Crop-service contractors and farm cooperatives, who buy through farm-machinery dealers, need an agricultural drone that spreads granules and sprays liquid. One person drives it to the field in a pick-up, sets it up alone, and changes the battery by hand and the payload with one hand tool. The pilot must see how much payload is left.

It runs on the 66.6 V, 30 Ah pack that customers already charge (body 280 × 146 × 312 mm, 13.4 kg). The liquid tank with its pumps is a separate unit, which takes the hopper's place and feeds 8 mm hose. The drone works in dust, spray and fertiliser and is rinsed daily. Crops and hands brush against its nozzles.

It is a middle-priced product. The maker builds and assembles drones. This volume pays for small moulds and simple forming tools, but not for die-casting dies.

| Target | Value |
|---|---|
| Volume | 300 a year |
| Payload | 40 kg |
| Granule hopper | 70 L |
| Spreading rate | 80 kg/min of 3 mm granules |
| Spray, in all | 6 L/min |
| Hover with full payload | 0.17 h at 12 kW |
| Greatest thrust | at least 1.5 × full weight |
| Mass with battery, empty | at most 55 kg |
| Ready to fly, without propellers | at most 2.1 × 1.75 m |
| Packed, propellers on | at most 1.35 × 0.95 m |
| Height | at most 1.05 m |
| Landing | 2 × full weight on level ground |
| Payload stays on | upward jolt of 2 × its weight |
| Knock at a nozzle | 20 N sideways |

The designer's answer:

**What the brief asks of the structure**

Full mass is 48.4 + 40 = 88.4 kg, or 867 N. A hard landing puts 2 × 867 / 4 = 434 N on each leg.

**1. Four large rotors**

Hover power falls with disc area. Four 1,220 mm propellers sweep 4.7 m². Six rotors in the allowed 2.1 × 1.75 m stand on a circle of at most 0.94 m radius. With the same tip gap their propellers are 0.77 m and sweep 2.8 m², so 12 kW becomes 12 × √(4.7/2.8) = 15.5 kW. That would empty the pack in 0.13 h, against 0.167 h with four.

The rotors stand 1,393 mm apart across and 1,704 mm along, which leaves 173 mm between tips. A tip passes the front cover's aerial horn by about 59 mm.

Each rotor gives up to 360 N. Hover takes 3 kW a rotor; at 85 % efficiency and an estimated 2,100 rpm that is 11.6 N·m, against 12 rated, a thin margin still to be tested. The rear pair bears 3 % more, and at 51 kg empty would need 12.3 N·m: then the motors need a higher rating, or the aircraft less mass. Full thrust scales this to 19 N·m, against 24 peak. Either 15 × 28 × 7 motor bearing can carry the 360 N alone (static rating about 2 kN).

**2. Arms that fold down, with lift closing the hinge**

Arms that swing sideways would overlap: 670 mm of arm from each end, between hinges 908 mm apart. They would need two levels. Folded down by 95°, each arm has its own corner, and its end hangs about 24 mm off the ground. That sets the frame's height of 730 mm.

The hinge pin lies 35 mm below the tube's axis. Lift presses the upper faces together and pulls on the pin, so the latch carries only the arm's weight on the ground. The moment is 360 N × 0.595 m = 214 N·m; over 64 mm from pin to upper rim that is 3.3 kN. The 8 mm pin of 420 stainless is weakest where its M5 thread reaches the shear plane: 3,350 / 2 / 30 mm² = 56 MPa. Its bushes are PTFE-lined stainless, because plastic ones may creep under 3,350 / 2 / 76 mm² = 22 MPa.

The arm is a bought carbon tube, 50 × 46 mm. At the sleeve's mouth it sees 360 × 529 / 3,480 mm³ = 55 MPa. Both hinge halves are 7075.

**3. A bolted frame of box section**

A moulded composite body would need large tools that 300 a year don't repay. Side and cross beams are sawn from 30 × 60 × 2 mm 6063 box. Milled 6061 corners plug into them and pinch the hinge roots. Before relieving weights are subtracted, a side beam is stressed most at its middle, at a clip's 6 mm hole: 360 N × 852 mm / 4,700 mm³ = 65 MPa. Bolts run through crush sleeves or solid metal, because the 2 mm walls would give way under them.

**4. A payload that hangs on its scales**

The hopper's shoulder lies on four 50 kg load cells on the side beams, 113 N on each. If it only rested there, a bounce would throw it off; bolted tight, it would strain the cells as it grows in the heat. So a captive M6 screw in each cell clamps a sleeve to the hopper's nut and leaves the hopper 0.5 mm of free lift. The nut is a grooved hexagon moulded into the hopper's wall, because the screw's 4 N·m may spin a riveted one in the plastic. A 4 mm key turns the screws from below.

The battery hangs behind the hopper on two flared guides, so its socket carries no weight. Loaded, the two shift the centre of mass about (13.4 × 313 − 46 × 47) / 88.4 = 23 mm back, and the landing gear is centred there.

**5. Metering and throwing granules**

Three ports give 41 cm², so 80 kg/min at 1 kg/L needs 0.33 m/s. A toothed rotary gate turns 55° over 52° ports and shuts with 3° of land. The servo turns 220° of its 270° for this, and its 2 N·m become 8 at the gate, less friction.

The 230 mm disc at 1,100 rpm needs 1.33 kg/s × 0.115² × 115 rad/s = 2.0 N·m, against 2.5 rated. A stirrer, geared down 19:1, stops bridging and has a slip clutch.

**6. Nozzles under the rotors**

A fixed boom would widen the packed drone. Instead, a rod under each motor carries a spinning-disc atomiser into the downwash and folds along the arm. At 1.5 L/min and 15,000 rpm a disc needs 0.025 kg/s × 0.043² × 1,571 rad/s = 0.073 N·m, against 0.1 rated. A 20 N knock gives 6 N·m below the rod's socket, and 28 MPa in the 18 × 1 mm tube.

**7. Legs**

Two loops of 30 × 2 mm 6061 tube stand on four short flats. With 434 N on the inner end of a flat, the tube sees about 58 N·m / 1,155 mm³ = 50 MPa at its bracket. The cranked braces are soft, so they aren't counted.

**8. Current, signals and liquid**

Hover draws 12,000 / 66.6 = 180 A. The socket feeds the power board through copper bars, and each arm takes its 45 A by screwed lugs and 10 mm² leads. These pass through the hinge and inside the tube. Flight controller and payload have separate fused supplies. Clear 8 mm hose runs from a tee on each side beam through clips under the arms; the tank's branches are plugged while the hopper is on.

**Making**

- Beams, rods: sawn and anodised; the beams are drilled in jigs.
- Corners, leg brackets, hinges: milled, with cutter radii in inner corners.
- Legs, braces: bent soft, aged to T6, powder-coated.
- Clips, forks, rod joints, spreader housing: PA6-GF30 from small moulds, with draft.
- Gate, port plate, stirrer: laser-cut stainless steel.
- Covers: vacuum-formed ASA with 3° draft. Hopper: rotomoulded HDPE, 3 mm, with its four hold-down nuts moulded in.
- Power box: printed PA12.
- Bought: drives, blades, arm tubes, pack, socket, servo, spreader drive, load cells, radars, cameras.

**Assembly and service**

1. Slide inserts into the side beams; join beams and corners.
2. Fit leg brackets, guides and load cells with their captive screws.
3. Fit legs, braces and forks, then boards and decks.
4. Build each arm on the bench; set it on its root, lay its leads, then fit its latch and both pins.
5. Close the power box. Lower in the hopper with its spreader and run up the four screws to 4 N·m.
6. Fit covers, propellers and battery.

**Check against the brief**

- Volume: suits the tooling chosen. Price: not costed.
- Payload 40 kg: to be flight-tested; thrust and cells allow it.
- Hopper 70 L: met, filled to about 100 mm below the rim.
- Spreading 80 kg/min, spray 6 L/min: to be tested.
- Hover 0.17 h: missed. 1,998 Wh / 12 kW = 0.1665 h, to an empty pack with no reserve. Flights that shed payload last longer. 0.17 h would take 2,040 Wh plus a reserve: will the buyer accept less time? The flight controller lands the aircraft on a charge reserve, to be set by test, which shortens the hover further.
- Thrust: 1,440 / 867 = 1.66, met on the rotors' rating; 1.61 at 51 kg empty, so a thrust stand must confirm the rating.
- Mass: met at 48.4 kg; the parts with wiring may reach about 51 kg, to be weighed.
- Ready to fly: met, about 1.90 × 1.53 m over the lead loops.
- Packed: met, about 1.21 × 0.82 m.
- Height: met, 930 mm.
- Landing, nozzle knock: to be tested; tube stresses are low.
- Upward jolt: missed at the lid, as told below. At the hold-downs 226 N a screw, within the cell's 490 N; the nuts' hold in the hopper wall is to be tested.
- Battery by hand, payload with one key: met. Remaining payload: weighed by the cells; the pilot's display is to be tested in flight.
- Set-up alone: not shown. Without pack and hopper, 48.4 − 13.4 − 6 = 29 kg must leave the pick-up, above ISO 11228-1's 25 kg, so a ramp or hoist is to be added.
- Hands and crops at the nozzles: missed. The discs' bare rims run at 0.043 m × 1,571 rad/s = 68 m/s; each needs a guard that lets the spray out.
- Dust and rinsing: to be tested.

Weak spots: the decks' natural frequencies, an estimated 17 to 58 Hz, lie near rotor speed, so the need for decks that don't resonate is missed. The folds or ties that stiffen them, and the mass these add, are to be worked out, and the stiffer decks must come through a shake test up to 110 Hz. That is about a fifth above 2 × 2,100 × √1.66 / 60 = 90 Hz, the beat of a rotor's two blades at full thrust, because the 2,100 rpm is an estimate. The grip of the moulded-in nuts against the hold-downs' 4 N·m is to be tested. The lid's flaps won't hold 40 kg of granules upside down. They give way at about 2 × 0.8 N·m / 12.5 mm = 128 N, and the jolt brings 2 × 392 = 785 N, so the lid needs catches that lock. Losing one rotor loses the aircraft, so the flight controller keeps it farther from pilot and field edge than a fall can carry it. That distance is to be worked out, and leaves margins untreated.

**What holds up the release**

The model that follows doesn't have the stiffer decks, the lid's catches or the discs' guards yet. They hold up its release, and so do the ramp or hoist, the motors' test on a thrust stand, the test of the hold-down nuts, the charge reserve, the safe distance and the buyer's answer on hover time.

design.py (build123d, millimetres) builds the pieces and their assembly, and ends with product, the parts list, where each made piece names the folder of its shop programs. Part 1 of 4:

FILE: design.py
"""Forty-litre agricultural quadcopter with folding arms, four atomiser rods, hopper and granule spreader.

x points to the aircraft's right, y forward, z up. An arm's own frame starts in the hinge's joint face, with x along the tube.
"""

import functools
import math
from collections import defaultdict

from build123d import *


# Frame
FRAME_Z = 730
BEAM_W, BEAM_H, BEAM_WALL = 30, 60, 2
CORNER_X, CORNER_Y = 200, 405  # where the beams' middles cross
CORNER_SHOULDER, TONGUE_END, TONGUE_PLAY = 45, 95, 0.4
TONGUE_BOLTS = (59, 85)
CORNER_FACE, CORNER_W, CORNER_WINDOW, SOCKET_D, SOCKET_DEPTH, SOCKET_PLAY = 30, 56, -16, 44, 33, 0.04
PINCH_AT, PINCH_Z, PINCH_HOLE, CORNER_SLIT = 15, 23, 6.4, 4
DECK_BOLT_X = 75
TIE_BAR_Y, TIE_BAR_D = -228, 12
CELL_YS, CELL_PITCH, CELL_L, CELL_H = (-128, 212), 44, 64, 32
BEAM_CLIP_YS, TEE_Y = (-170, 0, 170), -48
SHEET, BEND_R = 2, 2  # decks and brackets

# Arm and hinge
ARM_ANGLE, HINGE_OUT, ARM_LENGTH, ARM_FOLD = 42, 73, 595, 95
TUBE_D, TUBE_WALL, TUBE_START, TUBE_END, TUBE_PLAY = 50, 2, 8, 630, 0.08
BARREL_D, ROOT_BORE, SLEEVE_BORE, SLEEVE_L = 58, 32, 38, 66
PIN_Z, PIN_D, KNUCKLE_R, KNUCKLE_W, EAR_GAP, EARS_W = -35, 8, 8, 24, 26.2, 48
LUG_W, LUG_BACK, CUTTER_R = 12, -24, 4.5
LEVER_X, LEVER_Z, LEVER_PIN_D, LEVER_W, LEVER_TIP, LEVER_OPEN = -14, 40, 6, 24, 88, 100
HORN_R, HORN_H, DOWEL_D = 40, 3, 6  # the lever's dowel bears on the sleeve's horn
CATCH_X, CATCH_Z, CATCH_D, CATCH_L, CATCH_TRAVEL = 57, 38, 5, 50, 5
STEM_D, STEM_L, STEM_GUIDE = 2.5, 32, 2.6  # guides the catch pin and its spring
SLEEVE_SCREWS, SLEEVE_SCREW_Z, RIVET_X = (46, 59), -35, 28
SLIT_W, SLIT_SAW_D, SLIT_X, SLIT_Z = 2, 63, 34, -53
HOSE_CLIP_X, ROD_CLIP_X, CLIP_W, CLIP_SCREW_Z = 105, 292, 10, -35
HOSE_D, HOSE_EYE, ROD_CLIP_EYE = 8, (30, -20), (18, -56)

# Drive and propeller
MOTOR_D, MOUNT_TOP, BELL_BOTTOM, BELL_TOP, MOUNT_PAD = 120, 34, 42, 86, -34
PROPELLER_D, BLADE_PIVOT, BLADE_ROOT_T, BLADE_SWING = 1220, 32, 12, 93
HUB_T, HUB_POST, HUB_PLATE_T, HUB_SCREWS = 17, 16, 4, (9, 12)
BLADE_BOLT_D, BLADE_BOLT_PILOT = 8, 5  # the shoulder is sunk in the hub, and carries the blade's 5 kN in double shear
PROPELLER_ANGLES = (10, 40, 135, 145)  # front right, front left, rear left, rear right

# Nozzle rod, measured down from its pivot
ROD_X, ROD_Z, ROD_D, ROD_WALL, ROD_HEAD_R, ROD_HEAD_W = 585, -75, 18, 1, 13.5, 26
DRIVER_TOP, DRIVER_H, DRIVER_SCREWS = 62, 16, (16.5, 6)
ROD_SOCKET_L, ROD_TOP, ROD_END = 92, 140, 400
NECK_TOP, ATOMISER_TOP, ATOMISER_FLOOR, ATOMISER_END, SPRAY_DISC_D = 380, 410, 440, 450, 86
NIPPLE_Z, FEED_R, ATOMISER_SCREW_Y, NECK_SCREW_Z = 445, 11, 9.5, 414
PAWL_X, PAWL_Z, PAWL_LIFT = -28, 24, 9
BRACKET_SCREWS = [(x, y) for x in (-15, 27) for y in (-9.5, 9.5)]

# Landing gear
LEG_D, LEG_WALL, LEG_BEND, LEG_LEAN, LEG_X, LEG_Y = 30, 2, 75, 9, 222, -23
LEG_HALF, FOOT_HALF, SKID_FLAT, KNEE_Z, SKID_RISE = 310, 365, 200, 350, 115
LEG_SEAT, LEG_BOLT, LEG_BLOCK, LEG_MOUTH, LEG_BRACKET_W = 12, 42, 24, 58, 40
BRACE_D, BRACE_WALL, BRACE_BEND, BRACE_Z, BRACE_TILT = 20, 1.5, 50, 425, 8
BRACE_END, BRACE_KNEE, BRACE_NOSE, BRACE_REACH = 246, 128, 60, 265
TEE_BOLT_X, FORK_BOLTS, FORK_T, FORK_RIB, FORK_FOOT, SADDLE_H = 234, (180, 204), 18, 2.8, 4, 13

# Covers, measured from the middle of their cross beam
COVER_WALL, COVER_RIM, COVER_BACK, COVER_DRAFT, COVER_R = 2, -63, -31, 3, 7
COVER_SKIRT, ARCH_W, WINDOW_W, WINDOW_TOP = 38, 62, 438, 36
REAR_NOSE, FRONT_NOSE = (118, 125), (82, 128)  # half width and reach of the end faces
REAR_WING, FRONT_WING = 266, 254
FRONT_RIM = [(-42, 100), (-42, -31), (-77, -231), (-200, -231), (-200, 100)]  # rises toward the arms: height, and distance across the arm
REAR_SCREW, FRONT_SCREW = (40, -17), (143, 16)  # x and z
HORN_X, HORN_Y, HORN_TOP = 138, 40, 146

# Battery and hopper
BATTERY_W, BATTERY_D, BATTERY_H, BATTERY_Y, BATTERY_TOP = 280, 146, 312, -313, 812
HEAD_W, HEAD_H, NOSE_W, NOSE_L, RIB_PITCH, RIB_W, RIB_H = 300, 34, 124, 44, 80, 18, 4
PACK_LATCH_Y, PACK_LATCH_OPEN = -110, 10
SOCKET_W, SOCKET_H, NOSE_GAP = 120, 16, 1
HOPPER_Y, OUTLET_Y, HOPPER_WALL = 47, 22, 3
HOPPER_W, HOPPER_L, SHOULDER_TOP, RIM_W, RIM_L, RIM_TOP = 430, 540, 884, 396, 484, 920
SHOULDER_Z = FRAME_Z + BEAM_H / 2 + CELL_H
THROAT_D, THROAT_TOP, THROAT_END, BAYONET_Z = 148, 305, 270, 282
THROAT_PLAY = 1.5  # a rotational moulding holds 1 %
LID_WALL, LID_SKIRT, GASKET_T, GASKET_FREE_T, LATCH_Z, LATCH_SCREW_X = 2.5, 20, 4, 6, 895, 28

# Hopper's hold-downs: a captive screw in each load cell, turned from below through the side beam
HOLD_DOWN_X, HOLD_DOWN_LIFT, HOLD_DOWN_FLOAT = -1.5, 0.5, 2  # from the beam's middle; the hopper's play upward, and sideways as it grows in the heat
HOLD_DOWN_SLEEVE, LARGE_WASHER = (7, 9, 7), (6.4, 18, 1.6)  # bore, outside and length
HOLD_DOWN_DROP = 18  # of a screw that is undone
CLOSED_NUT_FLATS, CLOSED_NUT_L, CLOSED_NUT_HEAD_D, CLOSED_NUT_HEAD = 13, 19, 12.5, 1.5
CLOSED_NUT_THREAD = (3, 17)  # where it starts and ends

# Spreader
HOUSING_D, HOUSING_BOTTOM, HOUSING_TOP, GUARD_D, GUARD_T = 170, 200, 268, 300, 1.5
SPREAD_DISC_D, SPREAD_DISC_Z = 230, 171
MODULE, BACKLASH, GATE_TEETH, PINION_TEETH, GATE_OPEN, PINION_ANGLE = 2, 0.3, 72, 18, 55, 85
GATE_Z, GATE_T, PORT_RADII, PORT_ANGLE = 263.7, 2, (29, 62), 52  # 80 kg a minute of 3 mm granules
SERVO_Z, STIRRER_Z, CONTROL_BOARD_Y, CONTROL_POST_H = 248, 325, 108, 6
HOUSING_SCREWS = [(84 * math.cos(math.radians(a)), 84 * math.sin(math.radians(a))) for a in range(0, 360, 60)] + [(-37, 137), (37, 137)]
GUARD_SCREW, GUARD_THREAD = (0, 47), 7.5  # draws the guard ring's tongue up on the gasket

# Boards: size and the pitch of their holes
BOARD_T, BOARD_R, STANDOFF_H = 1.6, 2, 10
POWER_BOARD, POWER_HOLES, POWER_BOARD_T, LID_STANDOFF_H = (256, 54), ((100, 12), (66, 1), (26, -20)), 2, 20
MAIN_POST, ARM_POST, POST_H, POST_SPIGOT = (6, 18, 9), (5, 10, 7), 5, 4  # thread, body and spigot of the soldered terminals
POWER_POSTS, ARM_POSTS, LUG_T = (16, 10), (10, -13), 1.2
ARM_OUTLETS = {"front right": 84, "front left": -84, "rear left": -50, "rear right": 50}
END_OUTLETS, SENSOR_OUTLET = (109, 122.5), (12, -20)
HUB_BOARD, HUB_HOLES, HUB_BOARD_Y = (130, 56), (122, 48), 8
CONTROL_BOARD, CONTROL_HOLES = (64, 42), (56, 34)
PACK_VOLTS, BUS_VOLTS, ARM_AMPS, SPREADER_AMPS, ATOMISER_AMPS = 66.6, 24, 60, 5.6, 2.8  # an arm takes 45 A in loaded hover, 60 in a climb and 96 for seconds
FLIGHT_CAN, OUTER_CAN, THROTTLES = ("CAN1_H", "CAN1_L"), ("CAN2_H", "CAN2_L"), ("PWM1", "PWM2", "PWM3", "PWM4")
TRUNK, OUTPUTS = (*THROTTLES, "GND", *OUTER_CAN, *FLIGHT_CAN, "+24V_REAR"), (*THROTTLES, "GND", *OUTER_CAN, "GND")
HUB_UNITS = {"left load cells": OUTER_CAN, "RTK receiver": FLIGHT_CAN, "terrain radar": FLIGHT_CAN, "flight controller": FLIGHT_CAN, "service": OUTER_CAN,
             "obstacle radar": FLIGHT_CAN, "camera": OUTER_CAN, "radio": FLIGHT_CAN, "right load cells": OUTER_CAN}
HUB_SOCKETS = {unit: f"J{k}" for k, unit in enumerate(HUB_UNITS, 4)}

DRAFT, SLIGHT = 1, 0.6  # of mouldings, and of their faces that guide
ABOVE = (Align.CENTER, Align.CENTER, Align.MIN)
X, Y, Z = Vector(1, 0, 0), Vector(0, 1, 0), Vector(0, 0, 1)
BOTH = (1, -1)


def sin(angle):
    return math.sin(math.radians(angle))


def cos(angle):
    return math.cos(math.radians(angle))


def tan(angle):
    return math.tan(math.radians(angle))


def polar(radius, angle, z=0):
    return Vector(radius * cos(angle), radius * sin(angle), z)


def spot(at, along=Z):
    """A place whose z axis points along the given way."""
    return Location(Plane(origin=at, z_dir=along))


def corners(pitch):
    return [(i * pitch[0] / 2, j * pitch[1] / 2) for i in BOTH for j in BOTH]


def outline(*points):
    """A flat face through points (x, y) or (x, y, corner radius)."""
    if sum(a[0] * b[1] - b[0] * a[1] for a, b in zip(points, points[1:] + points[:1])) < 0:
        points = points[::-1]
    face = Face(Wire.make_polygon([p[:2] for p in points]))
    for x, y, radius in (p for p in points if len(p) == 3):
        face = face.fillet_2d(radius, [face.vertices().sort_by_distance((x, y, 0))[0]])
    return face


def mirrored(*half):
    """The right half of an outline, completed about x = 0."""
    return (*half, *((-p[0], *p[1:]) for p in half[::-1]))


def turned(*profile, at=Location(), mode=Mode.ADD):
    """Revolves a profile of (radius, z) about the z axis of a place."""
    add(at * Solid.revolve(Plane.XZ * outline(*profile), 360, Axis.Z), mode=mode)


def rod(at, along, d, length, mode=Mode.ADD):
    add(Solid.make_cylinder(d / 2, length, Plane(origin=at, z_dir=along)), mode=mode)


def drilled(at, along, d, depth):
    rod(at, along, d, depth, Mode.SUBTRACT)


PITCH = {3: 0.5, 4: 0.7, 5: 0.8, 6: 1, 8: 1.25}


def tapped(at, along, d, depth):
    """A blind thread, with its core hole three pitches deeper."""
    drilled(at, along, d, depth)
    drilled(at, along, d - PITCH[d], depth + 3 * PITCH[d])


def block(x, y, z, radius=0, mode=Mode.ADD):
    """A box between the given limits, with rounded upright edges."""
    face = outline(*((i, j, radius) if radius else (i, j) for i, j in ((x[0], y[0]), (x[1], y[0]), (x[1], y[1]), (x[0], y[1]))))
    extrude(Pos(0, 0, min(z)) * face, abs(z[1] - z[0]), dir=Z, mode=mode)


def tapered(face, start, end, angle=DRAFT):
    """A face of the xy plane extruded between two heights, narrowing by its draft on the way."""
    prism = Solid.extrude(Pos(0, 0, start) * face, Z * (end - start))
    return prism.draft(prism.faces().filter_by(Plane.XY, reverse=True), Plane(origin=(0, 0, start), z_dir=Z * (end - start)), angle)


def drafted(face, height, angle=DRAFT):
    add(tapered(face, 0, height, angle))


def round_face(d, at=(0, 0)):
    return Face(Wire.make_circle(d / 2, Plane(origin=Vector(at))))


def round_off(sketch, radius, *points):
    """Rounds the sketch's corners nearest to the points."""
    fillet([sketch.vertices().sort_by_distance((*p, 0))[0] for p in points], radius)


def faceted(planes, inset):
    """The convex solid behind planes of (point, outward normal) and their mirror images, each moved in by inset."""
    solid = Solid.make_box(800, 800, 600, Plane(origin=(-400, -400, -120)))
    for point, normal in planes:
        for side in BOTH if abs(normal[0]) > 1e-6 else (1,):
            way = Vector(side * normal[0], *normal[1:]).normalized()
            solid = solid.split(Plane(origin=Vector(side * point[0], *point[1:]) - way * inset, z_dir=way), Keep.BOTTOM)
    return solid


def flange(a, b, angle, length, holes=(), thickness=SHEET, radius=BEND_R):
    """Bends a flange up (or down, at a negative angle) from the sheet's edge a to b; the sheet lies left of it. Holes are (along, out, d) from the middle of the flange's root."""
    root, run = flange_root(a, b, angle, thickness, radius), Vector(b) - Vector(a)
    section = Face(Wire.make_polygon([(*a, 0), (*b, 0), (*b, thickness), (*a, thickness)]))
    add(Solid.revolve(section, abs(angle), Axis((*a, thickness + radius), -run) if angle > 0 else Axis((*a, -radius), run)))
    extrude(root * flange_face(run.length, length, holes), thickness, dir=Plane(root).z_dir)


def flange_face(width, length, holes):
    face = outline((-width / 2, 0), (width / 2, 0), (width / 2, length, 3), (-width / 2, length, 3))
    return Face(face.outer_wire(), [Wire.make_circle(d / 2, Plane(origin=(u, v, 0))) for u, v, d in holes])


def flange_root(a, b, angle, thickness=SHEET, radius=BEND_R):
    """The frame of a flange's flat part: y leads away from the bend, z through the sheet."""
    run = (Vector(b) - Vector(a)).normalized()
    height = thickness + radius if angle > 0 else -radius
    return Location(Plane(origin=(Vector(a) + Vector(b)) / 2, x_dir=-run, z_dir=Z)) * Pos(0, 0, height) * Rot(angle, 0, 0) * Pos(0, 0, -height)


def gear_face(teeth, first=0, last=None):
    """Involute teeth of 20 degrees, tooth 0 on +x. From first to last only, the rest of the rim is the root circle."""
    pitch = MODULE * teeth / 2
    base, root, tip = pitch * cos(20), pitch - 1.25 * MODULE, pitch + MODULE
    involute = lambda r: math.degrees(math.tan(math.acos(base / r)) - math.acos(base / r))
    half = lambda r: 90 / teeth - math.degrees(BACKLASH / 2 / pitch) + involute(pitch) - involute(max(r, base))
    radii = [max(root, base), pitch, tip]
    middles = [360 * k / teeth for k in range(first, teeth if last is None else last + 1)]
    edges = []
    for a, following in zip(middles, [*middles[1:], middles[0] + 360]):
        for side in BOTH:
            edges.append(Edge.make_three_point_arc(*(polar(r, a + side * half(r)) for r in radii)))
            if root < base:
                edges.append(Edge.make_line(polar(root, a + side * half(base)), polar(base, a + side * half(base))))
        edges.append(Edge.make_three_point_arc(*(polar(tip, a + k * half(tip)) for k in (-1, 0, 1))))
        edges.append(Edge.make_three_point_arc(polar(root, a + half(root)), polar(root, (a + following) / 2), polar(root, following - half(root))))
    return Face(Wire.combine(edges)[0])


# ---------------------------------------------------------------- frame

ARM_WAY = polar(1, ARM_ANGLE)
LEG_BOLT_PITCH = TONGUE_BOLTS[1] - TONGUE_BOLTS[0]
FRONT_LEG_Y, REAR_LEG_Y = (LEG_Y + k * LEG_HALF for k in BOTH)
FRONT_LEG_BOLTS = [FRONT_LEG_Y + k * LEG_BOLT_PITCH / 2 for k in BOTH]
CELL_BOLTS = [y + k * CELL_PITCH / 2 for y in CELL_YS for k in (-1, 1)]
GUIDE_PITCH = 2 * (BATTERY_Y - REAR_LEG_Y)  # the battery's guide is screwed to the corner's tongue behind, and bolted through the beam in front
GUIDE_BOLTS = [BATTERY_Y + k * GUIDE_PITCH / 2 for k in BOTH]
LEG_LIP_SCREWS, ACCESSORY_HOLES = corners((28, 32)), corners((56, 34))  # on the side beam's outer face
LID_STANDS, BOARD_STANDS = list(mirrored(POWER_HOLES[0])), list(mirrored(*POWER_HOLES[1:]))
POWER_STANDS = LID_STANDS + BOARD_STANDS
RIVET_NUT_HOLE, RIVET_NUT_HEAD, WIDE_NUT_HEAD, SLEEVE_HOLE = 6, 0.5, 0.8, 8.2
TONGUE_W, TONGUE_H = (size - 2 * BEAM_WALL - TONGUE_PLAY for size in (BEAM_W, BEAM_H))


def sleeved(at, along, d, depth):
    """A bolt's way through a beam: the crush sleeve passes the near wall and bears on the far one. A hole is (mouth, way in, diameter, depth, tapped or not)."""
    return [(at, along, d, depth, False), (at, along, SLEEVE_HOLE, 3 * BEAM_WALL, False)]


def side_beam_holes(side):
    top, under, out = Z * BEAM_H / 2, Z * -BEAM_H / 2, X * side
    return [*((top + Y * k * (CORNER_Y - y), -Z, 5.5, BEAM_H, False) for k in BOTH for y in TONGUE_BOLTS),
            *((top + Y * y, -Z, 5.5, BEAM_H, False) for y in FRONT_LEG_BOLTS),
            *((out * BEAM_W / 2 + Vector(0, leg + y, z), -out, 4.5, 3 * BEAM_WALL, False) for leg in (FRONT_LEG_Y, REAR_LEG_Y) for y, z in LEG_LIP_SCREWS),
            *((out * BEAM_W / 2 + Vector(0, y, z), -out, 3, 3 * BEAM_WALL, False) for y, z in ACCESSORY_HOLES),
            (Y * GUIDE_BOLTS[1] - out * BEAM_W / 2, out, 5.5, 3 * BEAM_WALL, False),
            *(hole for y in CELL_BOLTS for hole in sleeved(top + Y * y, -Z, 4.5, BEAM_H)),
            *((top + out * HOLD_DOWN_X + Y * y, -Z, SLEEVE_HOLE, BEAM_H, False) for y in CELL_YS),  # passes the key of a hold-down screw, but not its head
            *(hole for y in (GUIDE_BOLTS[0], TIE_BAR_Y) for hole in sleeved(Y * y - out * BEAM_W / 2, out, 5.5, BEAM_W)),
            *((under + Y * y, Z, RIVET_NUT_HOLE, 3 * BEAM_WALL, False) for y in BEAM_CLIP_YS), (out * BEAM_W / 2 + Y * TEE_Y, -out, RIVET_NUT_HOLE, 3 * BEAM_WALL, False)]


CROSS_BEAM_HOLES = [
    *(((k * (CORNER_X - t), 0, BEAM_H / 2), -Z, 5.5, BEAM_H, False) for k in BOTH for t in TONGUE_BOLTS),
    *(hole for k in BOTH for hole in sleeved((k * DECK_BOLT_X, 0, BEAM_H / 2), -Z, 5.5, BEAM_H)),
    *(((x, BEAM_W / 2, z), -Y, 5, 3 * BEAM_WALL, False) for x, z in POWER_STANDS),
]


def beam(plane, half_length, holes):
    with BuildPart() as part:
        with BuildSketch(plane):
            RectangleRounded(BEAM_W, BEAM_H, BEAM_WALL)
            Rectangle(BEAM_W - 2 * BEAM_WALL, BEAM_H - 2 * BEAM_WALL, mode=Mode.SUBTRACT)
        extrude(amount=half_length, both=True)
        for at, along, d, depth, _ in holes:
            drilled(at, along, d, depth)
    return part.part


def make_side_beam_right():
    return beam(Plane.XZ, CORNER_Y - CORNER_SHOULDER, side_beam_holes(1))


def make_side_beam_left():
    return beam(Plane.XZ, CORNER_Y - CORNER_SHOULDER, side_beam_holes(-1))


def make_cross_beam():
    return beam(Plane.YZ, CORNER_X - CORNER_SHOULDER, CROSS_BEAM_HOLES)


CORNER_HOLES = [p for t in TONGUE_BOLTS for p in ((0, -t), (-t, 0))]
LIGHTENER_D, CORNER_LIGHTENERS = 15, [(0, -sum(TONGUE_BOLTS) / 2), (-sum(TONGUE_BOLTS) / 2, 0), (0, -44), (-44, 0)]
ARM_ACROSS = polar(1, ARM_ANGLE + 90)


def lip_threads(leg):
    """The threads for a leg bracket's plate, in what fills the beam behind it."""
    return [((TONGUE_W / 2, leg + y, z), -X, 4, 6, True) for y, z in LEG_LIP_SCREWS]


CORNER_CROSS_HOLES = [*((ARM_WAY * PINCH_AT + ARM_ACROSS * CORNER_W / 2 + Z * k * PINCH_Z, -ARM_ACROSS, PINCH_HOLE, CORNER_W, False) for k in BOTH),
                      *lip_threads(-CORNER_Y - REAR_LEG_Y), ((-TONGUE_W / 2, -CORNER_Y - GUIDE_BOLTS[1], 0), X, 5, 9, True)]


def make_corner():
    """Two tongues plug into the beams, and two bolts pinch its slit bore on the hinge root. Turned over, it is its own mirror image."""
    w, across = TONGUE_W / 2, ARM_ACROSS * CORNER_W / 2
    right, left = ARM_WAY * CORNER_FACE - across, ARM_WAY * CORNER_FACE + across
    with BuildPart() as part:
        plan = outline((-w, -TONGUE_END, 3), (w, -TONGUE_END, 3), (w, right.Y - (right.X - w) * tan(ARM_ANGLE), 10), (right.X, right.Y, 2), (left.X, left.Y, 2),
                       (left.X - (left.Y - w) / tan(ARM_ANGLE), w, 10), (-TONGUE_END, w, 3), (-TONGUE_END, -w, 3), (-41, -w, 9), (-w, -41, 9))
        extrude(plan, BEAM_H / 2, both=True)
        for k in BOTH:
            step = (k * BEAM_H / 2, k * TONGUE_H / 2)
            block((-20, 20), (-TONGUE_END, -CORNER_SHOULDER), step, mode=Mode.SUBTRACT)
            block((-TONGUE_END, -CORNER_SHOULDER), (-20, 20), step, mode=Mode.SUBTRACT)
        with BuildSketch():
            with Locations(ARM_WAY * CORNER_WINDOW):
                RectangleRounded(34, 30, 10, rotation=ARM_ANGLE)  # the arm's leads come up through here
            with Locations(*CORNER_HOLES):
                Circle(5.5 / 2)
            with Locations(*CORNER_LIGHTENERS):
                Circle(LIGHTENER_D / 2)
        extrude(amount=BEAM_H, both=True, mode=Mode.SUBTRACT)
        turned((0, 0), (SOCKET_D / 2 + 0.5, 0), (SOCKET_D / 2, -0.5), (SOCKET_D / 2, -SOCKET_DEPTH), (0, -SOCKET_DEPTH), at=spot(ARM_WAY * CORNER_FACE, ARM_WAY), mode=Mode.SUBTRACT)
        extrude(Rot(0, 0, ARM_ANGLE - 90) * outline(*mirrored((CORNER_SLIT / 2, CORNER_WINDOW), (CORNER_SLIT / 2, CORNER_FACE))), BEAM_H, both=True, mode=Mode.SUBTRACT)
        for *hole, threaded in CORNER_CROSS_HOLES:
            (tapped if threaded else drilled)(*hole)
    return part.part


def make_beam_insert():
    """Fills the beam over a front leg, as the corner's tongue does over a rear leg"""
    with BuildPart() as part:
        with BuildSketch():
            RectangleRounded(TONGUE_W, LEG_BRACKET_W, 3)
            Circle(LIGHTENER_D / 2, mode=Mode.SUBTRACT)
            with GridLocations(0, LEG_BOLT_PITCH, 1, 2):
                Circle(5.5 / 2, mode=Mode.SUBTRACT)
        extrude(amount=TONGUE_H / 2, both=True)
        for hole in lip_threads(0):
            tapped(*hole[:4])
    return part.part


TIE_BAR_L, TIE_BAR_THREAD, CRUSH_SLEEVE = 2 * CORNER_X - BEAM_W, (5, 14), (6, 8)


def make_tie_bar():
    with BuildPart() as part:
        Cylinder(TIE_BAR_D / 2, TIE_BAR_L)
        for k in BOTH:
            tapped((0, 0, k * TIE_BAR_L / 2), Z * -k, *TIE_BAR_THREAD)
    return part.part


def ring(bore, outside, height):
    with BuildPart() as part:
        Cylinder(outside / 2, height, align=ABOVE)
        Cylinder(bore / 2, height, align=ABOVE, mode=Mode.SUBTRACT)
    return part.part


def make_crush_sleeve():
    return ring(*CRUSH_SLEEVE, BEAM_H - BEAM_WALL)


def make_short_crush_sleeve():
    return ring(*CRUSH_SLEEVE, BEAM_W - BEAM_WALL)


GUIDE_DEPTH, GUIDE_W, GUIDE_WALL = CORNER_X - BEAM_W / 2 - BATTERY_W / 2 - 0.5, RIB_PITCH - RIB_W - 0.6, 3
GUIDE_SEAT, GUIDE_BOTTOM, GUIDE_FLARE, GUIDE_LEAD_INS = BATTERY_TOP - HEAD_H - FRAME_Z, -26, 30, (7, 5)


def make_battery_guide():
    """Its back lies on the beam and its front runs between two ribs of the battery, whose head comes to rest on its top. Sides and front are flared to lead the pack in."""
    d, (side, front) = GUIDE_DEPTH, GUIDE_LEAD_INS
    w, top = GUIDE_W / 2 + d * tan(SLIGHT), GUIDE_SEAT + (CORNER_X - BEAM_W / 2 - HEAD_W / 2) * tan(SLIGHT)
    knee, wall = top - side / tan(GUIDE_FLARE), GUIDE_WALL
    with BuildPart() as part:
        drafted(outline(*mirrored((w, GUIDE_BOTTOM, 4), (w, knee, 8), (w - side, top, 2))), d, SLIGHT)
        for k in BOTH:
            pocket = outline((k, GUIDE_BOTTOM + wall, 2), (k * (w - wall), GUIDE_BOTTOM + wall, 2), (k * (w - wall), knee - 1, 5), (k * (w - side - 2), top - wall, 2), (k, top - wall, 2))
            add(tapered(pocket, d, wall, SLIGHT), mode=Mode.SUBTRACT)
            drilled((k * GUIDE_PITCH / 2, 0, 0), Z, 5.5, wall)
        extrude(Plane.YZ * outline((top - front / tan(GUIDE_FLARE), d), (top, d), (top, d - front)), GUIDE_W, both=True, mode=Mode.SUBTRACT)
    return part.part


# ---------------------------------------------------------------- landing gear

LEG_TOP = Vector(LEG_X, 0, FRAME_Z - BEAM_H / 2)  # the leg's axis, level with the beam's underside
LEG_DOWN = Vector(sin(LEG_LEAN), 0, -cos(LEG_LEAN))


def leg_drop(z):
    return (LEG_TOP.Z - z) / cos(LEG_LEAN)


LEG_HALF_PATH = [(LEG_HALF, -LEG_SEAT), (LEG_HALF, -leg_drop(KNEE_Z)), (FOOT_HALF, -leg_drop(LEG_D / 2)), (SKID_FLAT, -leg_drop(LEG_D / 2))]
LEG_PATH = [*LEG_HALF_PATH, (0, SKID_RISE - leg_drop(LEG_D / 2)), *((-x, y) for x, y in LEG_HALF_PATH[::-1])]
LEG_HOLES = [((k * (LEG_HALF + LEG_D / 2), -drop, 0), X * -k, 5.5, LEG_D, False) for k in BOTH for drop in (LEG_BOLT, leg_drop(BRACE_Z))]
BRACE_PATH = list(mirrored((BRACE_END, 0), (BRACE_KNEE, 0), (BRACE_NOSE, BRACE_REACH)))
BRACE_OUT = Vector(0, cos(BRACE_TILT), -sin(BRACE_TILT))
BRACE_HOLES = [(X * k * x + BRACE_OUT * BRACE_D / 2, -BRACE_OUT, 4.5, BRACE_D, False) for k in BOTH for x in (TEE_BOLT_X, *FORK_BOLTS)]


def bent_tube(path, radius, d, wall, holes):
    with BuildPart() as part:
        with BuildLine() as middle:
            FilletPolyline(*path, radius=radius)
        with BuildSketch(Plane(origin=path[0], z_dir=Vector(path[1]) - Vector(path[0]))):
            with Locations(Rot(0, 0, 45)):
                Circle(d / 2)
                Circle(d / 2 - wall, mode=Mode.SUBTRACT)
        sweep(path=middle.wire())
        for at, along, hole, depth, _ in holes:
            drilled(Vector(at) - along, along, hole, depth + 2)
    return part.part


def make_leg_loop():
    return bent_tube(LEG_PATH, LEG_BEND, LEG_D, LEG_WALL, LEG_HOLES)


def make_brace():
    return bent_tube(BRACE_PATH, BRACE_BEND, BRACE_D, BRACE_WALL, BRACE_HOLES)


LEG_SOCKET = Plane(origin=(LEG_X - CORNER_X, 0, 0), x_dir=Y, z_dir=LEG_DOWN)
LEG_LIP = (9, 54)  # thickness and height of the plate that is screwed to the beam's outer face
LEG_THREAD_L, LEG_CROSS_HOLE = 13, (LEG_SOCKET.origin + LEG_DOWN * LEG_BOLT - Y * LEG_BRACKET_W / 2, Y, 5.5, LEG_BRACKET_W, False)
LEG_LIP_HOLES = [((BEAM_W / 2 + LEG_LIP[0], y, BEAM_H / 2 + z), -X, 4.5, LEG_LIP[0], False) for y, z in LEG_LIP_SCREWS]


def make_leg_bracket():
    """It lies under the beam's whole width; its origin is the middle of that seat."""
    w, heel, (thick, high) = LEG_BRACKET_W / 2, (LEG_SOCKET.origin.X + BEAM_W / 2) * cos(LEG_LEAN), LEG_LIP
    with BuildPart() as part:
        extrude(LEG_SOCKET.offset(-BEAM_H) * outline((-w, -w, 14), (w, -w, 14), (w, w, 14), (-w, w, 14)), BEAM_H + LEG_MOUTH, dir=LEG_DOWN)
        extrude(LEG_SOCKET.offset(-BEAM_H) * outline((-w, -heel, 3), (w, -heel, 3), (w, 0), (-w, 0)), BEAM_H + LEG_BLOCK, dir=LEG_DOWN)
        step = outline((-40, 0), (BEAM_W / 2, 0), (BEAM_W / 2, high), (BEAM_W / 2 + thick, high), (BEAM_W / 2 + thick, 0), (60, 0), (60, 80), (-40, 80))
        extrude(Plane.XZ * step, 30, both=True, mode=Mode.SUBTRACT)
        r = (LEG_D + 0.2) / 2
        turned((0, LEG_SEAT), (r, LEG_SEAT), (r, LEG_MOUTH - 1), (r + 1, LEG_MOUTH), (0, LEG_MOUTH), at=Location(LEG_SOCKET), mode=Mode.SUBTRACT)
        for hole in (LEG_CROSS_HOLE, *LEG_LIP_HOLES):
            drilled(*hole[:4])
        for k in BOTH:
            tapped((0, k * LEG_BOLT_PITCH / 2, 0), -Z, 5, LEG_THREAD_L)
    return part.part


TEE_X = (LEG_TOP + LEG_DOWN * leg_drop(BRACE_Z)).X
TEE_GAP, TEE_LEG_SEAT, TEE_BRACE_SEAT = 0.5, 19.5, 14.5


def make_tee_shell_right():
    """Half of the clamp between leg and brace. The brace comes from -x, and the parting is the xy plane."""
    with BuildPart() as part:
        turned((0, -24), (LEG_D / 2 + 3.5, -23), (LEG_D / 2 + 3.5, 23), (0, 24), at=Rot(0, 0, LEG_LEAN) * Rot(90, 0, 0))
        turned((0, 0), (BRACE_D / 2 + 3.5, 0), (BRACE_D / 2 + 3.5, 44), (0, 45), at=Rot(0, -90, 0) * Rot(0, 0, 90))
        for x, seat, d in ((0, TEE_LEG_SEAT, 5.5), (TEE_BOLT_X - TEE_X, TEE_BRACE_SEAT, 4.5)):
            turned((0, 5), (d + 1.5, 5), (d + 0.5, seat), (0, seat), at=Pos(x, 0, 0))
            drilled((x, 0, 0), Z, d, seat)
        drilled(polar(-30, 90 + LEG_LEAN), polar(1, 90 + LEG_LEAN), LEG_D, 60)
        drilled((0, 0, 0), -X, BRACE_D, 50)
        split(bisect_by=Plane.XY.offset(TEE_GAP))
    return part.part


def make_tee_shell_left():
    right = make_tee_shell_right()
    with BuildPart() as part:
        add(right.mirror(Plane.YZ))
    return part.part


FORK_PITCH = FORK_BOLTS[1] - FORK_BOLTS[0]


def make_fork_saddle():
    """Its flat back lies on z = 0, and the brace runs along x in its hollow."""
    with BuildPart() as part:
        extrude(outline(*mirrored((22, -9, 2), (22, 9, 2))), 6.5, taper=2)
        drilled((-30, 0, SADDLE_H), X, BRACE_D, 60)
        for k in BOTH:
            drilled((k * FORK_PITCH / 2, 0, 0), Z, 4.5, 10)
    return part.part


HINGE = Vector(CORNER_X, CORNER_Y, 0) + ARM_WAY * HINGE_OUT
ROD_UNDER = ROD_Z - ROD_D / 2 - PIN_Z
FOLDED_REACH = (FRAME_Z + PIN_Z + ROD_UNDER * cos(ARM_FOLD) - BRACE_Z + FORK_T / 2) / sin(ARM_FOLD)
FORK_SEAT = HINGE + ARM_WAY * (FOLDED_REACH * cos(ARM_FOLD) + ROD_UNDER * sin(ARM_FOLD))  # where the folded arm's stowed rod comes to rest


PRONG_ROOT, PRONG_LEAF, PRONG_GAP, PRONG_W, PRONG_SPREAD = 33, 55, TUBE_D / 2 + 0.5, 12, 3.6
PRONG_LEAVES = (PRONG_GAP + FORK_RIB / 2, PRONG_GAP + PRONG_W - FORK_RIB / 2)
NIB_AT, NIB_H, NIB_BACK, NIB_RAMP = 98, 3.6, 5, 16
BRACE_YS = {"Front fork": LEG_HALF + LEG_Y, "Rear fork": LEG_HALF - LEG_Y}


def fork_seat(brace_y):
    return Pos(FORK_SEAT - Vector(sum(FORK_BOLTS) / 2, brace_y, 0)) * Rot(0, 0, ARM_ANGLE)


def fork_foot(brace_y, x, y):
    """A point of the fork's foot, measured along and from the brace's axis."""
    return (fork_seat(brace_y).inverse() * Pos(x, y)).position


def fork_holes(brace_y):
    return [(fork_foot(brace_y, k * FORK_PITCH / 2, SADDLE_H), polar(1, 90 - ARM_ANGLE), 4.5, FORK_FOOT + 0.5, False) for k in BOTH]


def fork_as_moulded(brace_y):
    """A flat truss whose prongs, each on two leaves along x, snap round the folded arm. Turned over, it serves the other side."""
    foot = lambda x, y, *r: (*tuple(fork_foot(brace_y, x, y))[:2], *r)
    gap, tip, back, sole = PRONG_GAP, NIB_AT + NIB_RAMP, PRONG_GAP + PRONG_W, SADDLE_H + FORK_FOOT - FORK_RIB / 2
    side = [(PRONG_ROOT, back, 8), (tip, back, 1), (tip, back - 5, 1), (NIB_AT, TUBE_D / 2 - NIB_H, 2), (NIB_AT - NIB_BACK, gap, 4), (0, gap, gap - 0.5)]
    prong = lambda k: [(x, k * y, r) for x, y, r in side]
    inner, outer, shoulder, elbow = foot(-20.5, 36), foot(20.5, 36), (0.6, 41.5), (18, -43.5)
    arch = [(14.5, -27), (-1.5, -11), (-1.5, 11), (14.5, 27)]
    cells = [(foot(-20.5, sole), foot(20.5, sole), outer, inner), (inner, outer, arch[1]), (outer, elbow, *arch[:2]), (inner, *arch[1:], shoulder)]
    for k, base in ((-1, (arch[0], elbow)), (1, (arch[3], shoulder))):
        root, end = ([(x, k * y) for y in PRONG_LEAVES] for x in (PRONG_ROOT, PRONG_ROOT + PRONG_LEAF))
        cells += [(*base, *root[::-1]), (*root, *end[::-1]), (*end, (tip + 2, k * PRONG_LEAVES[1]), (NIB_AT + 1, k * gap))]
    with BuildPart() as part:
        drafted(outline(foot(-22, SADDLE_H, 2), foot(22, SADDLE_H, 2), foot(22, 35), (18, -45, 6), *prong(-1), *prong(1)[::-1], (7, 43, 6), (0, 43, 3), foot(-22, 35)), FORK_T / 2)
        for cell in cells:
            window = Face(outline(*cell).outer_wire().offset_2d(-FORK_RIB / 2 - 0.5, Kind.INTERSECTION).offset_2d(0.5))
            add(tapered(window, FORK_T / 2, 0), mode=Mode.SUBTRACT)
        mirror(about=Plane.XY)
    return part.part


def arm_fork(brace_y):
    moulding = fork_as_moulded(brace_y)
    with BuildPart() as part:
        add(moulding)
        for at, along, d, depth, _ in fork_holes(brace_y):
            drilled(at - along, along, d, depth + 2)
    return part.part


def make_front_fork():
    return arm_fork(BRACE_YS["Front fork"])


def make_rear_fork():
    return arm_fork(BRACE_YS["Rear fork"])


# ---------------------------------------------------------------- arm hinge

ROOT_BACK = CORNER_FACE - HINGE_OUT
SPIGOT_END = ROOT_BACK - SOCKET_DEPTH + 1
LUG_R, LUG_BASE = 7, 30
DOWEL_X = LEVER_X + HORN_R + DOWEL_D / 2


def barrel_foot(y, sign):
    """Where an upright face at y meets the barrel."""
    return y, sign * math.sqrt((BARREL_D / 2) ** 2 - y**2)


def make_hinge_root():
    """The fixed half: a spigot for the corner, two ears below for the hinge pin, a lug above for the lever."""
    with BuildPart() as part:
        with BuildSketch(Plane.YZ.offset(LUG_BACK)) as section:
            Circle(BARREL_D / 2)
            add(outline(*mirrored((LUG_W / 2, 0), (LUG_W / 2, LEVER_Z + LUG_R))))
            add(outline(*mirrored((EARS_W / 2, PIN_Z - KNUCKLE_R), (EARS_W / 2, 0))))
            round_off(section, CUTTER_R, *(barrel_foot(k * w / 2, sign) for k in BOTH for w, sign in ((LUG_W, 1), (EARS_W, -1))))
            add(outline(*mirrored((EAR_GAP / 2, -50), (EAR_GAP / 2, -21.5, CUTTER_R))), mode=Mode.SUBTRACT)
        extrude(amount=KNUCKLE_R - LUG_BACK)
        with BuildSketch(Plane.XZ) as side:
            add(outline((LUG_BACK, PIN_Z - KNUCKLE_R), (0, PIN_Z - KNUCKLE_R), (0, PIN_Z), (KNUCKLE_R, PIN_Z), (KNUCKLE_R, PIN_Z + 3), (3.5, PIN_Z + KNUCKLE_R), (0, PIN_Z + KNUCKLE_R),
                        (0, LUG_BASE), (LEVER_X + LUG_R - 2, LEVER_Z + LUG_R, LUG_R), (LEVER_X - LUG_R, LEVER_Z + LUG_R, LUG_R), (LEVER_X - LUG_R, LUG_BASE), (LUG_BACK, LUG_BASE)))
            with Locations((0, PIN_Z)):
                Circle(KNUCKLE_R)
        extrude(amount=BARREL_D, both=True, mode=Mode.INTERSECT)
        r = (SOCKET_D - SOCKET_PLAY) / 2
        turned((0, SPIGOT_END), (r - 1, SPIGOT_END), (r, SPIGOT_END + 1), (r, ROOT_BACK), (BARREL_D / 2, ROOT_BACK), (BARREL_D / 2, LUG_BACK), (0, LUG_BACK), at=Rot(0, 90, 0))
        r = ROOT_BORE / 2
        turned((0, SPIGOT_END), (r + 1, SPIGOT_END), (r, SPIGOT_END + 1), (r, -1), (r + 1, 0), (0, 0), at=Rot(0, 90, 0), mode=Mode.SUBTRACT)
        drilled((0, -30, PIN_Z), Y, PIN_D, 60)
        drilled((LEVER_X, -30, LEVER_Z), Y, LEVER_PIN_D, 60)
        for k in BOTH:  # the corner's pinch bolts lie in these grooves, and key it
            drilled((PINCH_AT - HINGE_OUT, -30, k * PINCH_Z), Y, PINCH_HOLE, 60)
    return part.part


RIDGE_TOP, HORN_START, HOOK_TIP = 47, 6, CATCH_X + 2


def make_hinge_sleeve():
    """The moving half: it clamps the tube. Its ridge carries the horn for the lever's dowel and the hook for the catch pin."""
    with BuildPart() as part:
        with BuildSketch(Plane.YZ) as section:
            Circle(BARREL_D / 2)
            add(outline(*mirrored((LUG_W / 2, 0), (LUG_W / 2, RIDGE_TOP))))
            add(outline(*mirrored((KNUCKLE_W / 2, PIN_Z - KNUCKLE_R), (KNUCKLE_W / 2, 0))))
            round_off(section, CUTTER_R, *(barrel_foot(k * w / 2, sign) for k in BOTH for w, sign in ((LUG_W, 1), (KNUCKLE_W, -1))))
        extrude(amount=SLEEVE_L)
        extrude(Plane.XZ * outline((0, PIN_Z - KNUCKLE_R), (0, PIN_Z + KNUCKLE_R), (-KNUCKLE_R, PIN_Z + KNUCKLE_R), (-KNUCKLE_R, PIN_Z - KNUCKLE_R, KNUCKLE_R - 1)), KNUCKLE_W / 2, both=True)
        for gap in sleeve_gaps():
            extrude(Plane.XZ * gap, BARREL_D, both=True, mode=Mode.SUBTRACT)
        a, b = SLEEVE_BORE / 2, (TUBE_D + TUBE_PLAY) / 2
        turned((0, 0), (a + 1, 0), (a, 1), (a, TUBE_START), (b, TUBE_START), (b, SLEEVE_L - 1), (b + 1, SLEEVE_L), (0, SLEEVE_L), at=Rot(0, 90, 0), mode=Mode.SUBTRACT)
        with BuildSketch(Plane.XZ):
            SlotCenterPoint((SLIT_X + 30, SLIT_Z), (SLIT_X, SLIT_Z), SLIT_SAW_D)
        extrude(amount=SLIT_W / 2, both=True, mode=Mode.SUBTRACT)
        drilled((0, -30, PIN_Z), Y, 10, 60)
        drilled((RIVET_X, -30, 0), Y, 4.1, 60)
        for x in SLEEVE_SCREWS:
            drilled((x, 0, SLEEVE_SCREW_Z), Y, 4.5, 20)
            drilled((x, 0, SLEEVE_SCREW_Z), -Y, 4, 20)
    return part.part


def sleeve_gaps():
    """What is cut from the ridge, seen from the side: over the horn and round the dowel, and under the hook. The horn's ramp draws the joint shut,
    and is so low that a lever which hasn't snapped home doesn't hold the arm up."""
    horn, crest, throat, floor = LEVER_X + HORN_R, LEVER_Z + HORN_H, CATCH_X - 3.2, CATCH_Z - CATCH_D / 2 - 2
    return [outline((-8, LUG_BASE), (0, LUG_BASE), (HORN_START, crest), (horn - 0.7, crest), (horn, LEVER_Z + 0.3), (horn, floor, 3.2), (horn + 12, floor, 3.2), (horn + 12, 56), (-8, 56)),
            outline((HOOK_TIP - 11, 56), (HOOK_TIP, CATCH_Z + 3.6), (HOOK_TIP, CATCH_Z + 2.6), (throat, CATCH_Z + 2.6, 3.2), (throat, floor, 3.2), (SLEEVE_L + 8, floor), (SLEEVE_L + 8, 56))]


LEVER_BOTTOM, LEVER_ROOF, LEVER_POCKET, LEVER_POCKET_END = 32, 49, 12.6, 70


def make_latch_lever():
    with BuildPart() as part:
        side = outline((LEVER_X - 8, LEVER_BOTTOM, 7.5), (LEVER_TIP, LEVER_BOTTOM, 1), (LEVER_TIP, 50, 3), (25, 58, 200), (LEVER_X - 8, 54, 4))
        extrude(Plane.XZ * side, LEVER_W / 2, both=True)
        block((-40, LEVER_POCKET_END), (-LEVER_POCKET / 2, LEVER_POCKET / 2), (20, LEVER_ROOF), 3.5, Mode.SUBTRACT)
        with BuildSketch(Plane.XZ):
            with Locations((LEVER_X, LEVER_Z), (DOWEL_X, LEVER_Z)):
                Circle(DOWEL_D / 2)
            with Locations((CATCH_X + CATCH_TRAVEL / 2, CATCH_Z)):
                SlotOverall(CATCH_TRAVEL + CATCH_D, CATCH_D + 0.1)
        extrude(amount=LEVER_W, both=True, mode=Mode.SUBTRACT)
        drilled((LEVER_TIP, 0, CATCH_Z), -X, STEM_GUIDE, LEVER_TIP - LEVER_POCKET_END + 1)
    return part.part


HINGE_PIN, LEVER_PIN = (PIN_D - 0.04, EARS_W + 0.2, 13, 5), (LEVER_PIN_D - 0.04, LEVER_W + 0.2, 11, 4)  # shank, grip, head, thread in its end
PIN_HEAD_H, PIN_CHAMFER = 2.5, 0.4


def headed_pin(d, grip, head, thread):
    h, c = PIN_HEAD_H, PIN_CHAMFER
    with BuildPart() as part:
        turned((0, h), (head / 2 - 2 * c, h), (head / 2, h - 2 * c), (head / 2, 0), (d / 2, 0), (d / 2, c - grip), (d / 2 - c, -grip), (0, -grip))
        tapped((0, 0, -grip), Z, thread, 2 * thread + 1)
    return part.part


def make_hinge_pin():
    return headed_pin(*HINGE_PIN)


def make_lever_pin():
    return headed_pin(*LEVER_PIN)


def make_catch_pin():
    with BuildPart() as part:
        Cylinder(CATCH_D / 2, CATCH_L)
        chamfer(part.edges().filter_by(GeomType.CIRCLE), 0.5)
        drilled((0, -CATCH_D, 0), Y, STEM_D, 2 * CATCH_D)
    return part.part


CATCH_SPRING = dict(wire=0.4, outer=4.5, active_coils=7, free_length=14, fitted_length=LEVER_POCKET_END - CATCH_X - CATCH_D / 2)
PAWL_SPRING = dict(wire=0.6, outer=6, active_coils=8, free_length=20, fitted_length=MOUNT_PAD - ROD_Z - PAWL_Z - 2)


def coil(spring):
    return ring(spring["outer"] - 2 * spring["wire"], spring["outer"], spring["fitted_length"])


def make_catch_spring():
    return coil(CATCH_SPRING)


def make_pawl_spring():
    return coil(PAWL_SPRING)


MOUNT_RIVET_X = ARM_LENGTH - 18


def make_arm_tube():
    with BuildPart() as part:
        rod((TUBE_START, 0, 0), X, TUBE_D, TUBE_END - TUBE_START)
        drilled((0, 0, 0), X, TUBE_D - 2 * TUBE_WALL, TUBE_END)
        for x in (RIVET_X, MOUNT_RIVET_X):
            drilled((x, -30, 0), Y, 4.1, 60)
    return part.part


CLIP_LUGS_W = 10
CLIP_HOLE = ((-CLIP_LUGS_W / 2 - 1, CLIP_SCREW_Z, 0), X, 3.4, CLIP_LUGS_W + 2)

def tube_clip(eye, foot, jaws=((), ())):
    """A slit ring round the arm tube, which runs along z, with an eye for the hose on a short stalk from foot."""
    with BuildPart() as part:
        bore = TUBE_D / 2
        turned((bore, 0), (bore + 3.5, 0), (bore + 3.4, CLIP_W / 2), (bore + 0.05, CLIP_W / 2), at=Rot(0, 0, -90))
        for k, jaw in zip(BOTH, jaws):
            leg = [(1, -27), (1, -42), *jaw, (CLIP_LUGS_W / 2, -42), (CLIP_LUGS_W / 2, -27)]
            extrude(outline(*((k * p[0], *p[1:]) for p in leg)), CLIP_W / 2, taper=DRAFT)
        across = (Vector(eye) - Vector(foot)).normalized().cross(Z) * 2
        extrude(outline(*(tuple(p)[:2] for p in (Vector(foot) + across, Vector(eye) + across, Vector(eye) - across, Vector(foot) - across))), CLIP_W / 2, taper=DRAFT)
        turned((0, 0), (HOSE_D / 2 + 2.5, 0), (HOSE_D / 2 + 2.4, CLIP_W / 2), (0, CLIP_W / 2), at=Pos(eye))
        turned((0, 0), (HOSE_D / 2, 0), (HOSE_D / 2 + 0.1, CLIP_W / 2), (0, CLIP_W / 2), at=Pos(eye), mode=Mode.SUBTRACT)
        extrude(Plane.XZ.offset(20) * outline(*mirrored((1.1, 0), (1.2, CLIP_W / 2))), 24, dir=-Y, mode=Mode.SUBTRACT)
        mirror(about=Plane.XY)
        drilled(*CLIP_HOLE)
    return part.part


def make_hose_clip():
    return tube_clip(HOSE_EYE, tuple(Vector(HOSE_EYE).normalized() * 27)[:2])


JAW_ROOT, JAW_T, JAW_NIB, JAW_SPREAD = (-4, -61), 2.2, 1.5, 5


def make_rod_clip():
    """The stowed rod snaps past the nib of the springy jaw, which holds it in the vee."""
    r = ROD_D / 2
    vee = lambda x: ROD_Z + (r - x * cos(30)) / sin(30)
    nib = ROD_Z - math.sqrt(r**2 - (r - JAW_NIB) ** 2)
    seat, tip = [(2, vee(2)), (r + 0.1, vee(r + 0.1))], [(r + 1, -88), (r + JAW_T, -88), (r + JAW_T, -72), (4.4, -60)]
    jaws = [*seat, (r + 0.1, -83), *tip], [*seat, (r + 0.1, nib + 2), (r - JAW_NIB, nib), (r - JAW_NIB, nib - 1), *tip]
    return tube_clip(ROD_CLIP_EYE, (4, ROD_CLIP_EYE[1]), jaws)


# ---------------------------------------------------------------- drive unit, about the motor's axis on the tube's middle line

CONTROLLER_X = (-205, -64)
END_CUP, WHIP_X, LEAD_ROOM_D = 58, 46, 44
SADDLE_UNDER, STATOR_SCREWS = 27, (40, 72)
PHASE_X, PHASE_Z, PHASE_PITCH = -40, 33, 7  # where the three phase leads leave the stator


def make_drive_mount():
    """Saddle, clamp ring and end cup, with a tapped pad below for the rod's bracket."""
    with BuildPart() as part:
        rod((0, 0, SADDLE_UNDER), Z, 96, MOUNT_TOP - SADDLE_UNDER)
        block((CONTROLLER_X[1], 50), (-20, 20), (14, MOUNT_TOP))
        rod((-32, 0, 0), X, TUBE_D + 8, 28)
        rod((18, 0, 0), X, TUBE_D + 8, END_CUP - 18)
        block((-32, END_CUP - 2), (-16, 16), (MOUNT_PAD, -18), 3)
        rod((END_CUP - 9, -TUBE_D / 2 - 5.5, 0), Y, 5.5, TUBE_D + 11)  # heads of the lamp's screws
        drilled((-100, 0, 0), X, TUBE_D, 100 + TUBE_END - ARM_LENGTH)
        drilled((0, 0, 0), X, LEAD_ROOM_D, END_CUP - 2)
        block((CONTROLLER_X[1], PHASE_X + 7), (-12, 12), (14, MOUNT_TOP), mode=Mode.SUBTRACT)
        drilled((WHIP_X, 0, MOUNT_PAD), Z, 6, 14)
        for x, y in corners(STATOR_SCREWS):
            drilled((x, y, SADDLE_UNDER), Z, 5.5, 8)
        drilled((MOUNT_RIVET_X - ARM_LENGTH, -30, 0), Y, 4.1, 60)
        for x, y in BRACKET_SCREWS:
            drilled((ROD_X - ARM_LENGTH + x, y, MOUNT_PAD), Z, 3, 8)
    return part.part


def make_speed_controller():
    """Potted, with fins on top and its own strap round the tube."""
    start, end = CONTROLLER_X
    with BuildPart() as part:
        block(CONTROLLER_X, (-27, 27), (20, 46), 5)
        block((start + 62, end - 38), (-25, 25), (46, 60), 6)
        block((end - 30, end), (-19, 19), (46, 56), 5)
        for k in range(9):
            block((start + 3 + 6.5 * k, start + 5.5 + 6.5 * k), (-24, 24), (46, 60))
        rod((start + 18, 0, 0), X, TUBE_D + 6, 66)
        block((start + 18, start + 84), (-28, 28), (0, 30))
        extrude(Plane.XZ * outline((start + 34, -40), (start + 68, -40), (start + 68, 4, 6), (start + 34, 4, 6)), 40, both=True, mode=Mode.SUBTRACT)
        for x in (start + 24, start + 78):
            rod((x, -30, 24), Y, 5.5, 60)
        drilled((start, 0, 0), X, TUBE_D, end - start)
    return part.part


MOTOR_BEARING_ZS = (38, 68)


def make_motor_stator():
    """Thirty-six wound teeth, 111 x 22, on a hub with a solid web and two bearing seats."""
    with BuildPart() as part:
        turned((10, MOUNT_TOP), (54, MOUNT_TOP), (57, BELL_BOTTOM - 1), (20, BELL_BOTTOM - 1), (20, 56), (40, 56), (40, 60), (20, 60), (20, 75), (14, 75), (14, 68), (12, 68), (12, 45), (14, 45), (14, 38), (10, 38))
        with BuildSketch(Plane.XY.offset(48)):
            Circle(42)
            Circle(38, mode=Mode.SUBTRACT)
            with PolarLocations(48, 36):
                Rectangle(14.8, 6)
        extrude(amount=22)
        block((CONTROLLER_X[1], PHASE_X), (-12, 12), (MOUNT_TOP, BELL_BOTTOM), mode=Mode.SUBTRACT)
        block((PHASE_X, PHASE_X + 6), (-11, 11), (PHASE_Z - 4, MOUNT_TOP))
        for x, y in corners(STATOR_SCREWS):
            drilled((x, y, MOUNT_TOP), Z, 5, 7)
    return part.part


def make_motor_bearing():
    return ring(15.1, 28, 7)


def make_motor_bell():
    """The outrunner's bell with its shaft, magnet ring and the vents of its fan."""
    r = MOTOR_D / 2
    with BuildPart() as part:
        turned((0, 37), (7.5, 37), (7.5, 75.1), (9.5, 75.1), (9.5, 77), (r - 2, 77), (r - 2, 71), (r - 4, 71), (r - 4, 47), (r - 2, 47), (r - 2, BELL_BOTTOM), (r, BELL_BOTTOM),
               (r, 81), (r - 2, 83), (24, BELL_TOP), (5, BELL_TOP), (5, BELL_TOP + 3), (0, BELL_TOP + 3))
        with Locations((0, 0, 76)):
            with PolarLocations(r, 18):
                Box(12, 15, 5, mode=Mode.SUBTRACT)
        for x, y in corners([2 * v for v in HUB_SCREWS]):
            drilled((x, y, BELL_TOP), -Z, 4, 8.5)
    return part.part


def make_arm_lamp():
    with BuildPart() as part:
        turned((0, 0), (26, 0), (26, 7), (21, 15, 4), (0, 17))
        with Locations((0, 0, 8)):
            with PolarLocations(27, 10):
                Box(5, 5, 12, mode=Mode.SUBTRACT)
    return part.part


WHIP_STUD = 12


def make_whip_aerial():
    with BuildPart() as part:
        turned((0, -WHIP_STUD), (3, -WHIP_STUD), (3, 0), (5.5, 0), (5.5, 24), (4.5, 26), (3.5, 108, 2), (0, 108))
    return part.part


BLADE_HUB_HOLES = corners([2 * v for v in HUB_SCREWS])
HUB_POST_SIZE = (32, 36)


def hub_plan():
    return outline(*mirrored((16, -20, 10), (BLADE_PIVOT + 13, -11, 11), (BLADE_PIVOT + 13, 11, 11), (16, 20, 10)))


def make_blade_hub():
    with BuildPart() as part:
        extrude(hub_plan(), HUB_T)
        with BuildSketch(Plane.XY.offset(HUB_T)):
            RectangleRounded(*HUB_POST_SIZE, 3)
        extrude(amount=HUB_POST)
        drilled((0, 0, 0), Z, 10.1, 40)
        for x, y in BLADE_HUB_HOLES:
            drilled((x, y, 0), Z, 4.5, 40)
        for k in BOTH:
            drilled((k * BLADE_PIVOT, 0, 0), Z, 6, HUB_T)
            drilled((k * BLADE_PIVOT, 0, HUB_T), -Z, BLADE_BOLT_D, BLADE_BOLT_PILOT)
    return part.part


HUB_PLATE_HOLES = [((k * BLADE_PIVOT, 0, HUB_PLATE_T), -Z, BLADE_BOLT_D + 0.1, HUB_PLATE_T, False) for k in BOTH]


def hub_plate_blank():
    with BuildSketch() as blank:
        add(hub_plan())
        Circle(5, mode=Mode.SUBTRACT)
        with Locations(*BLADE_HUB_HOLES):
            Circle(4.5 / 2, mode=Mode.SUBTRACT)
    return blank.face()


def make_hub_plate():
    blank = hub_plate_blank()
    with BuildPart() as part:
        extrude(blank, HUB_PLATE_T, dir=Z)
        for hole in HUB_PLATE_HOLES:
            drilled(*hole[:4])
    return part.part


# From the pivot: station, leading edge, chord, thickness, pitch angle, rise
BLADE_ROWS = [(24, 14, 28, 10, 0, 0), (50, 16, 38, 10, 8, 0), (85, 23, 76, 10, 18, 1), (125, 27, 98, 9, 18, 2), (200, 27, 96, 8, 15, 3), (300, 24, 84, 6.5, 12, 5),
              (400, 20, 70, 5, 10, 7), (490, 15, 55, 4, 8, 9), (545, 8, 41, 3, 7, 10), (PROPELLER_D / 2 - BLADE_PIVOT, -10, 18, 2, 7, 11)]
AEROFOIL = [(1, 0.03), (0.7, 0.45), (0.35, 0.65), (0.1, 0.45), (0, 0), (0.1, -0.3), (0.35, -0.35), (0.7, -0.2), (1, -0.08)]  # along the chord, across in thicknesses


@functools.cache
def make_blade_ccw():
    with BuildPart() as part:
        sections = []
        for x, lead, chord, thick, angle, rise in BLADE_ROWS:
            points = [Vector(x, lead - u * chord, (v - 0.15) * thick).rotate(Axis.X, angle) + Z * rise for u, v in AEROFOIL]
            sections.append(Face(Wire([Edge.make_spline(points, parameters=list(range(len(points)))), Edge.make_line(points[-1], points[0])])))
        loft(sections)
        extrude(outline((-15, -15, 14.9), (32, -15, 2), (32, 15, 2), (-15, 15, 14.9)), BLADE_ROOT_T / 2, both=True)
        drilled((0, 0, -10), Z, 8.1, 20)
    return part.part


def make_blade_cw():
    other = make_blade_ccw()
    with BuildPart() as part:
        add(other.mirror(Plane.XZ))
    return part.part


# ---------------------------------------------------------------- nozzle rod, about its pivot

BRACKET_TOP, CHEEK_IN, CHEEK_OUT, HEEL = MOUNT_PAD - ROD_Z, ROD_HEAD_W / 2 - 0.1, 17.5, 14


def cheek(z):
    """The outer face of the bracket's cheek at a height."""
    return CHEEK_OUT - (BRACKET_TOP - z) * tan(SLIGHT)


def cheek_holes(side):
    return [((x, side * CHEEK_OUT, z), Y * -side, 5.1, 6) for x, z in ((0, 0), (PAWL_X, PAWL_Z))]
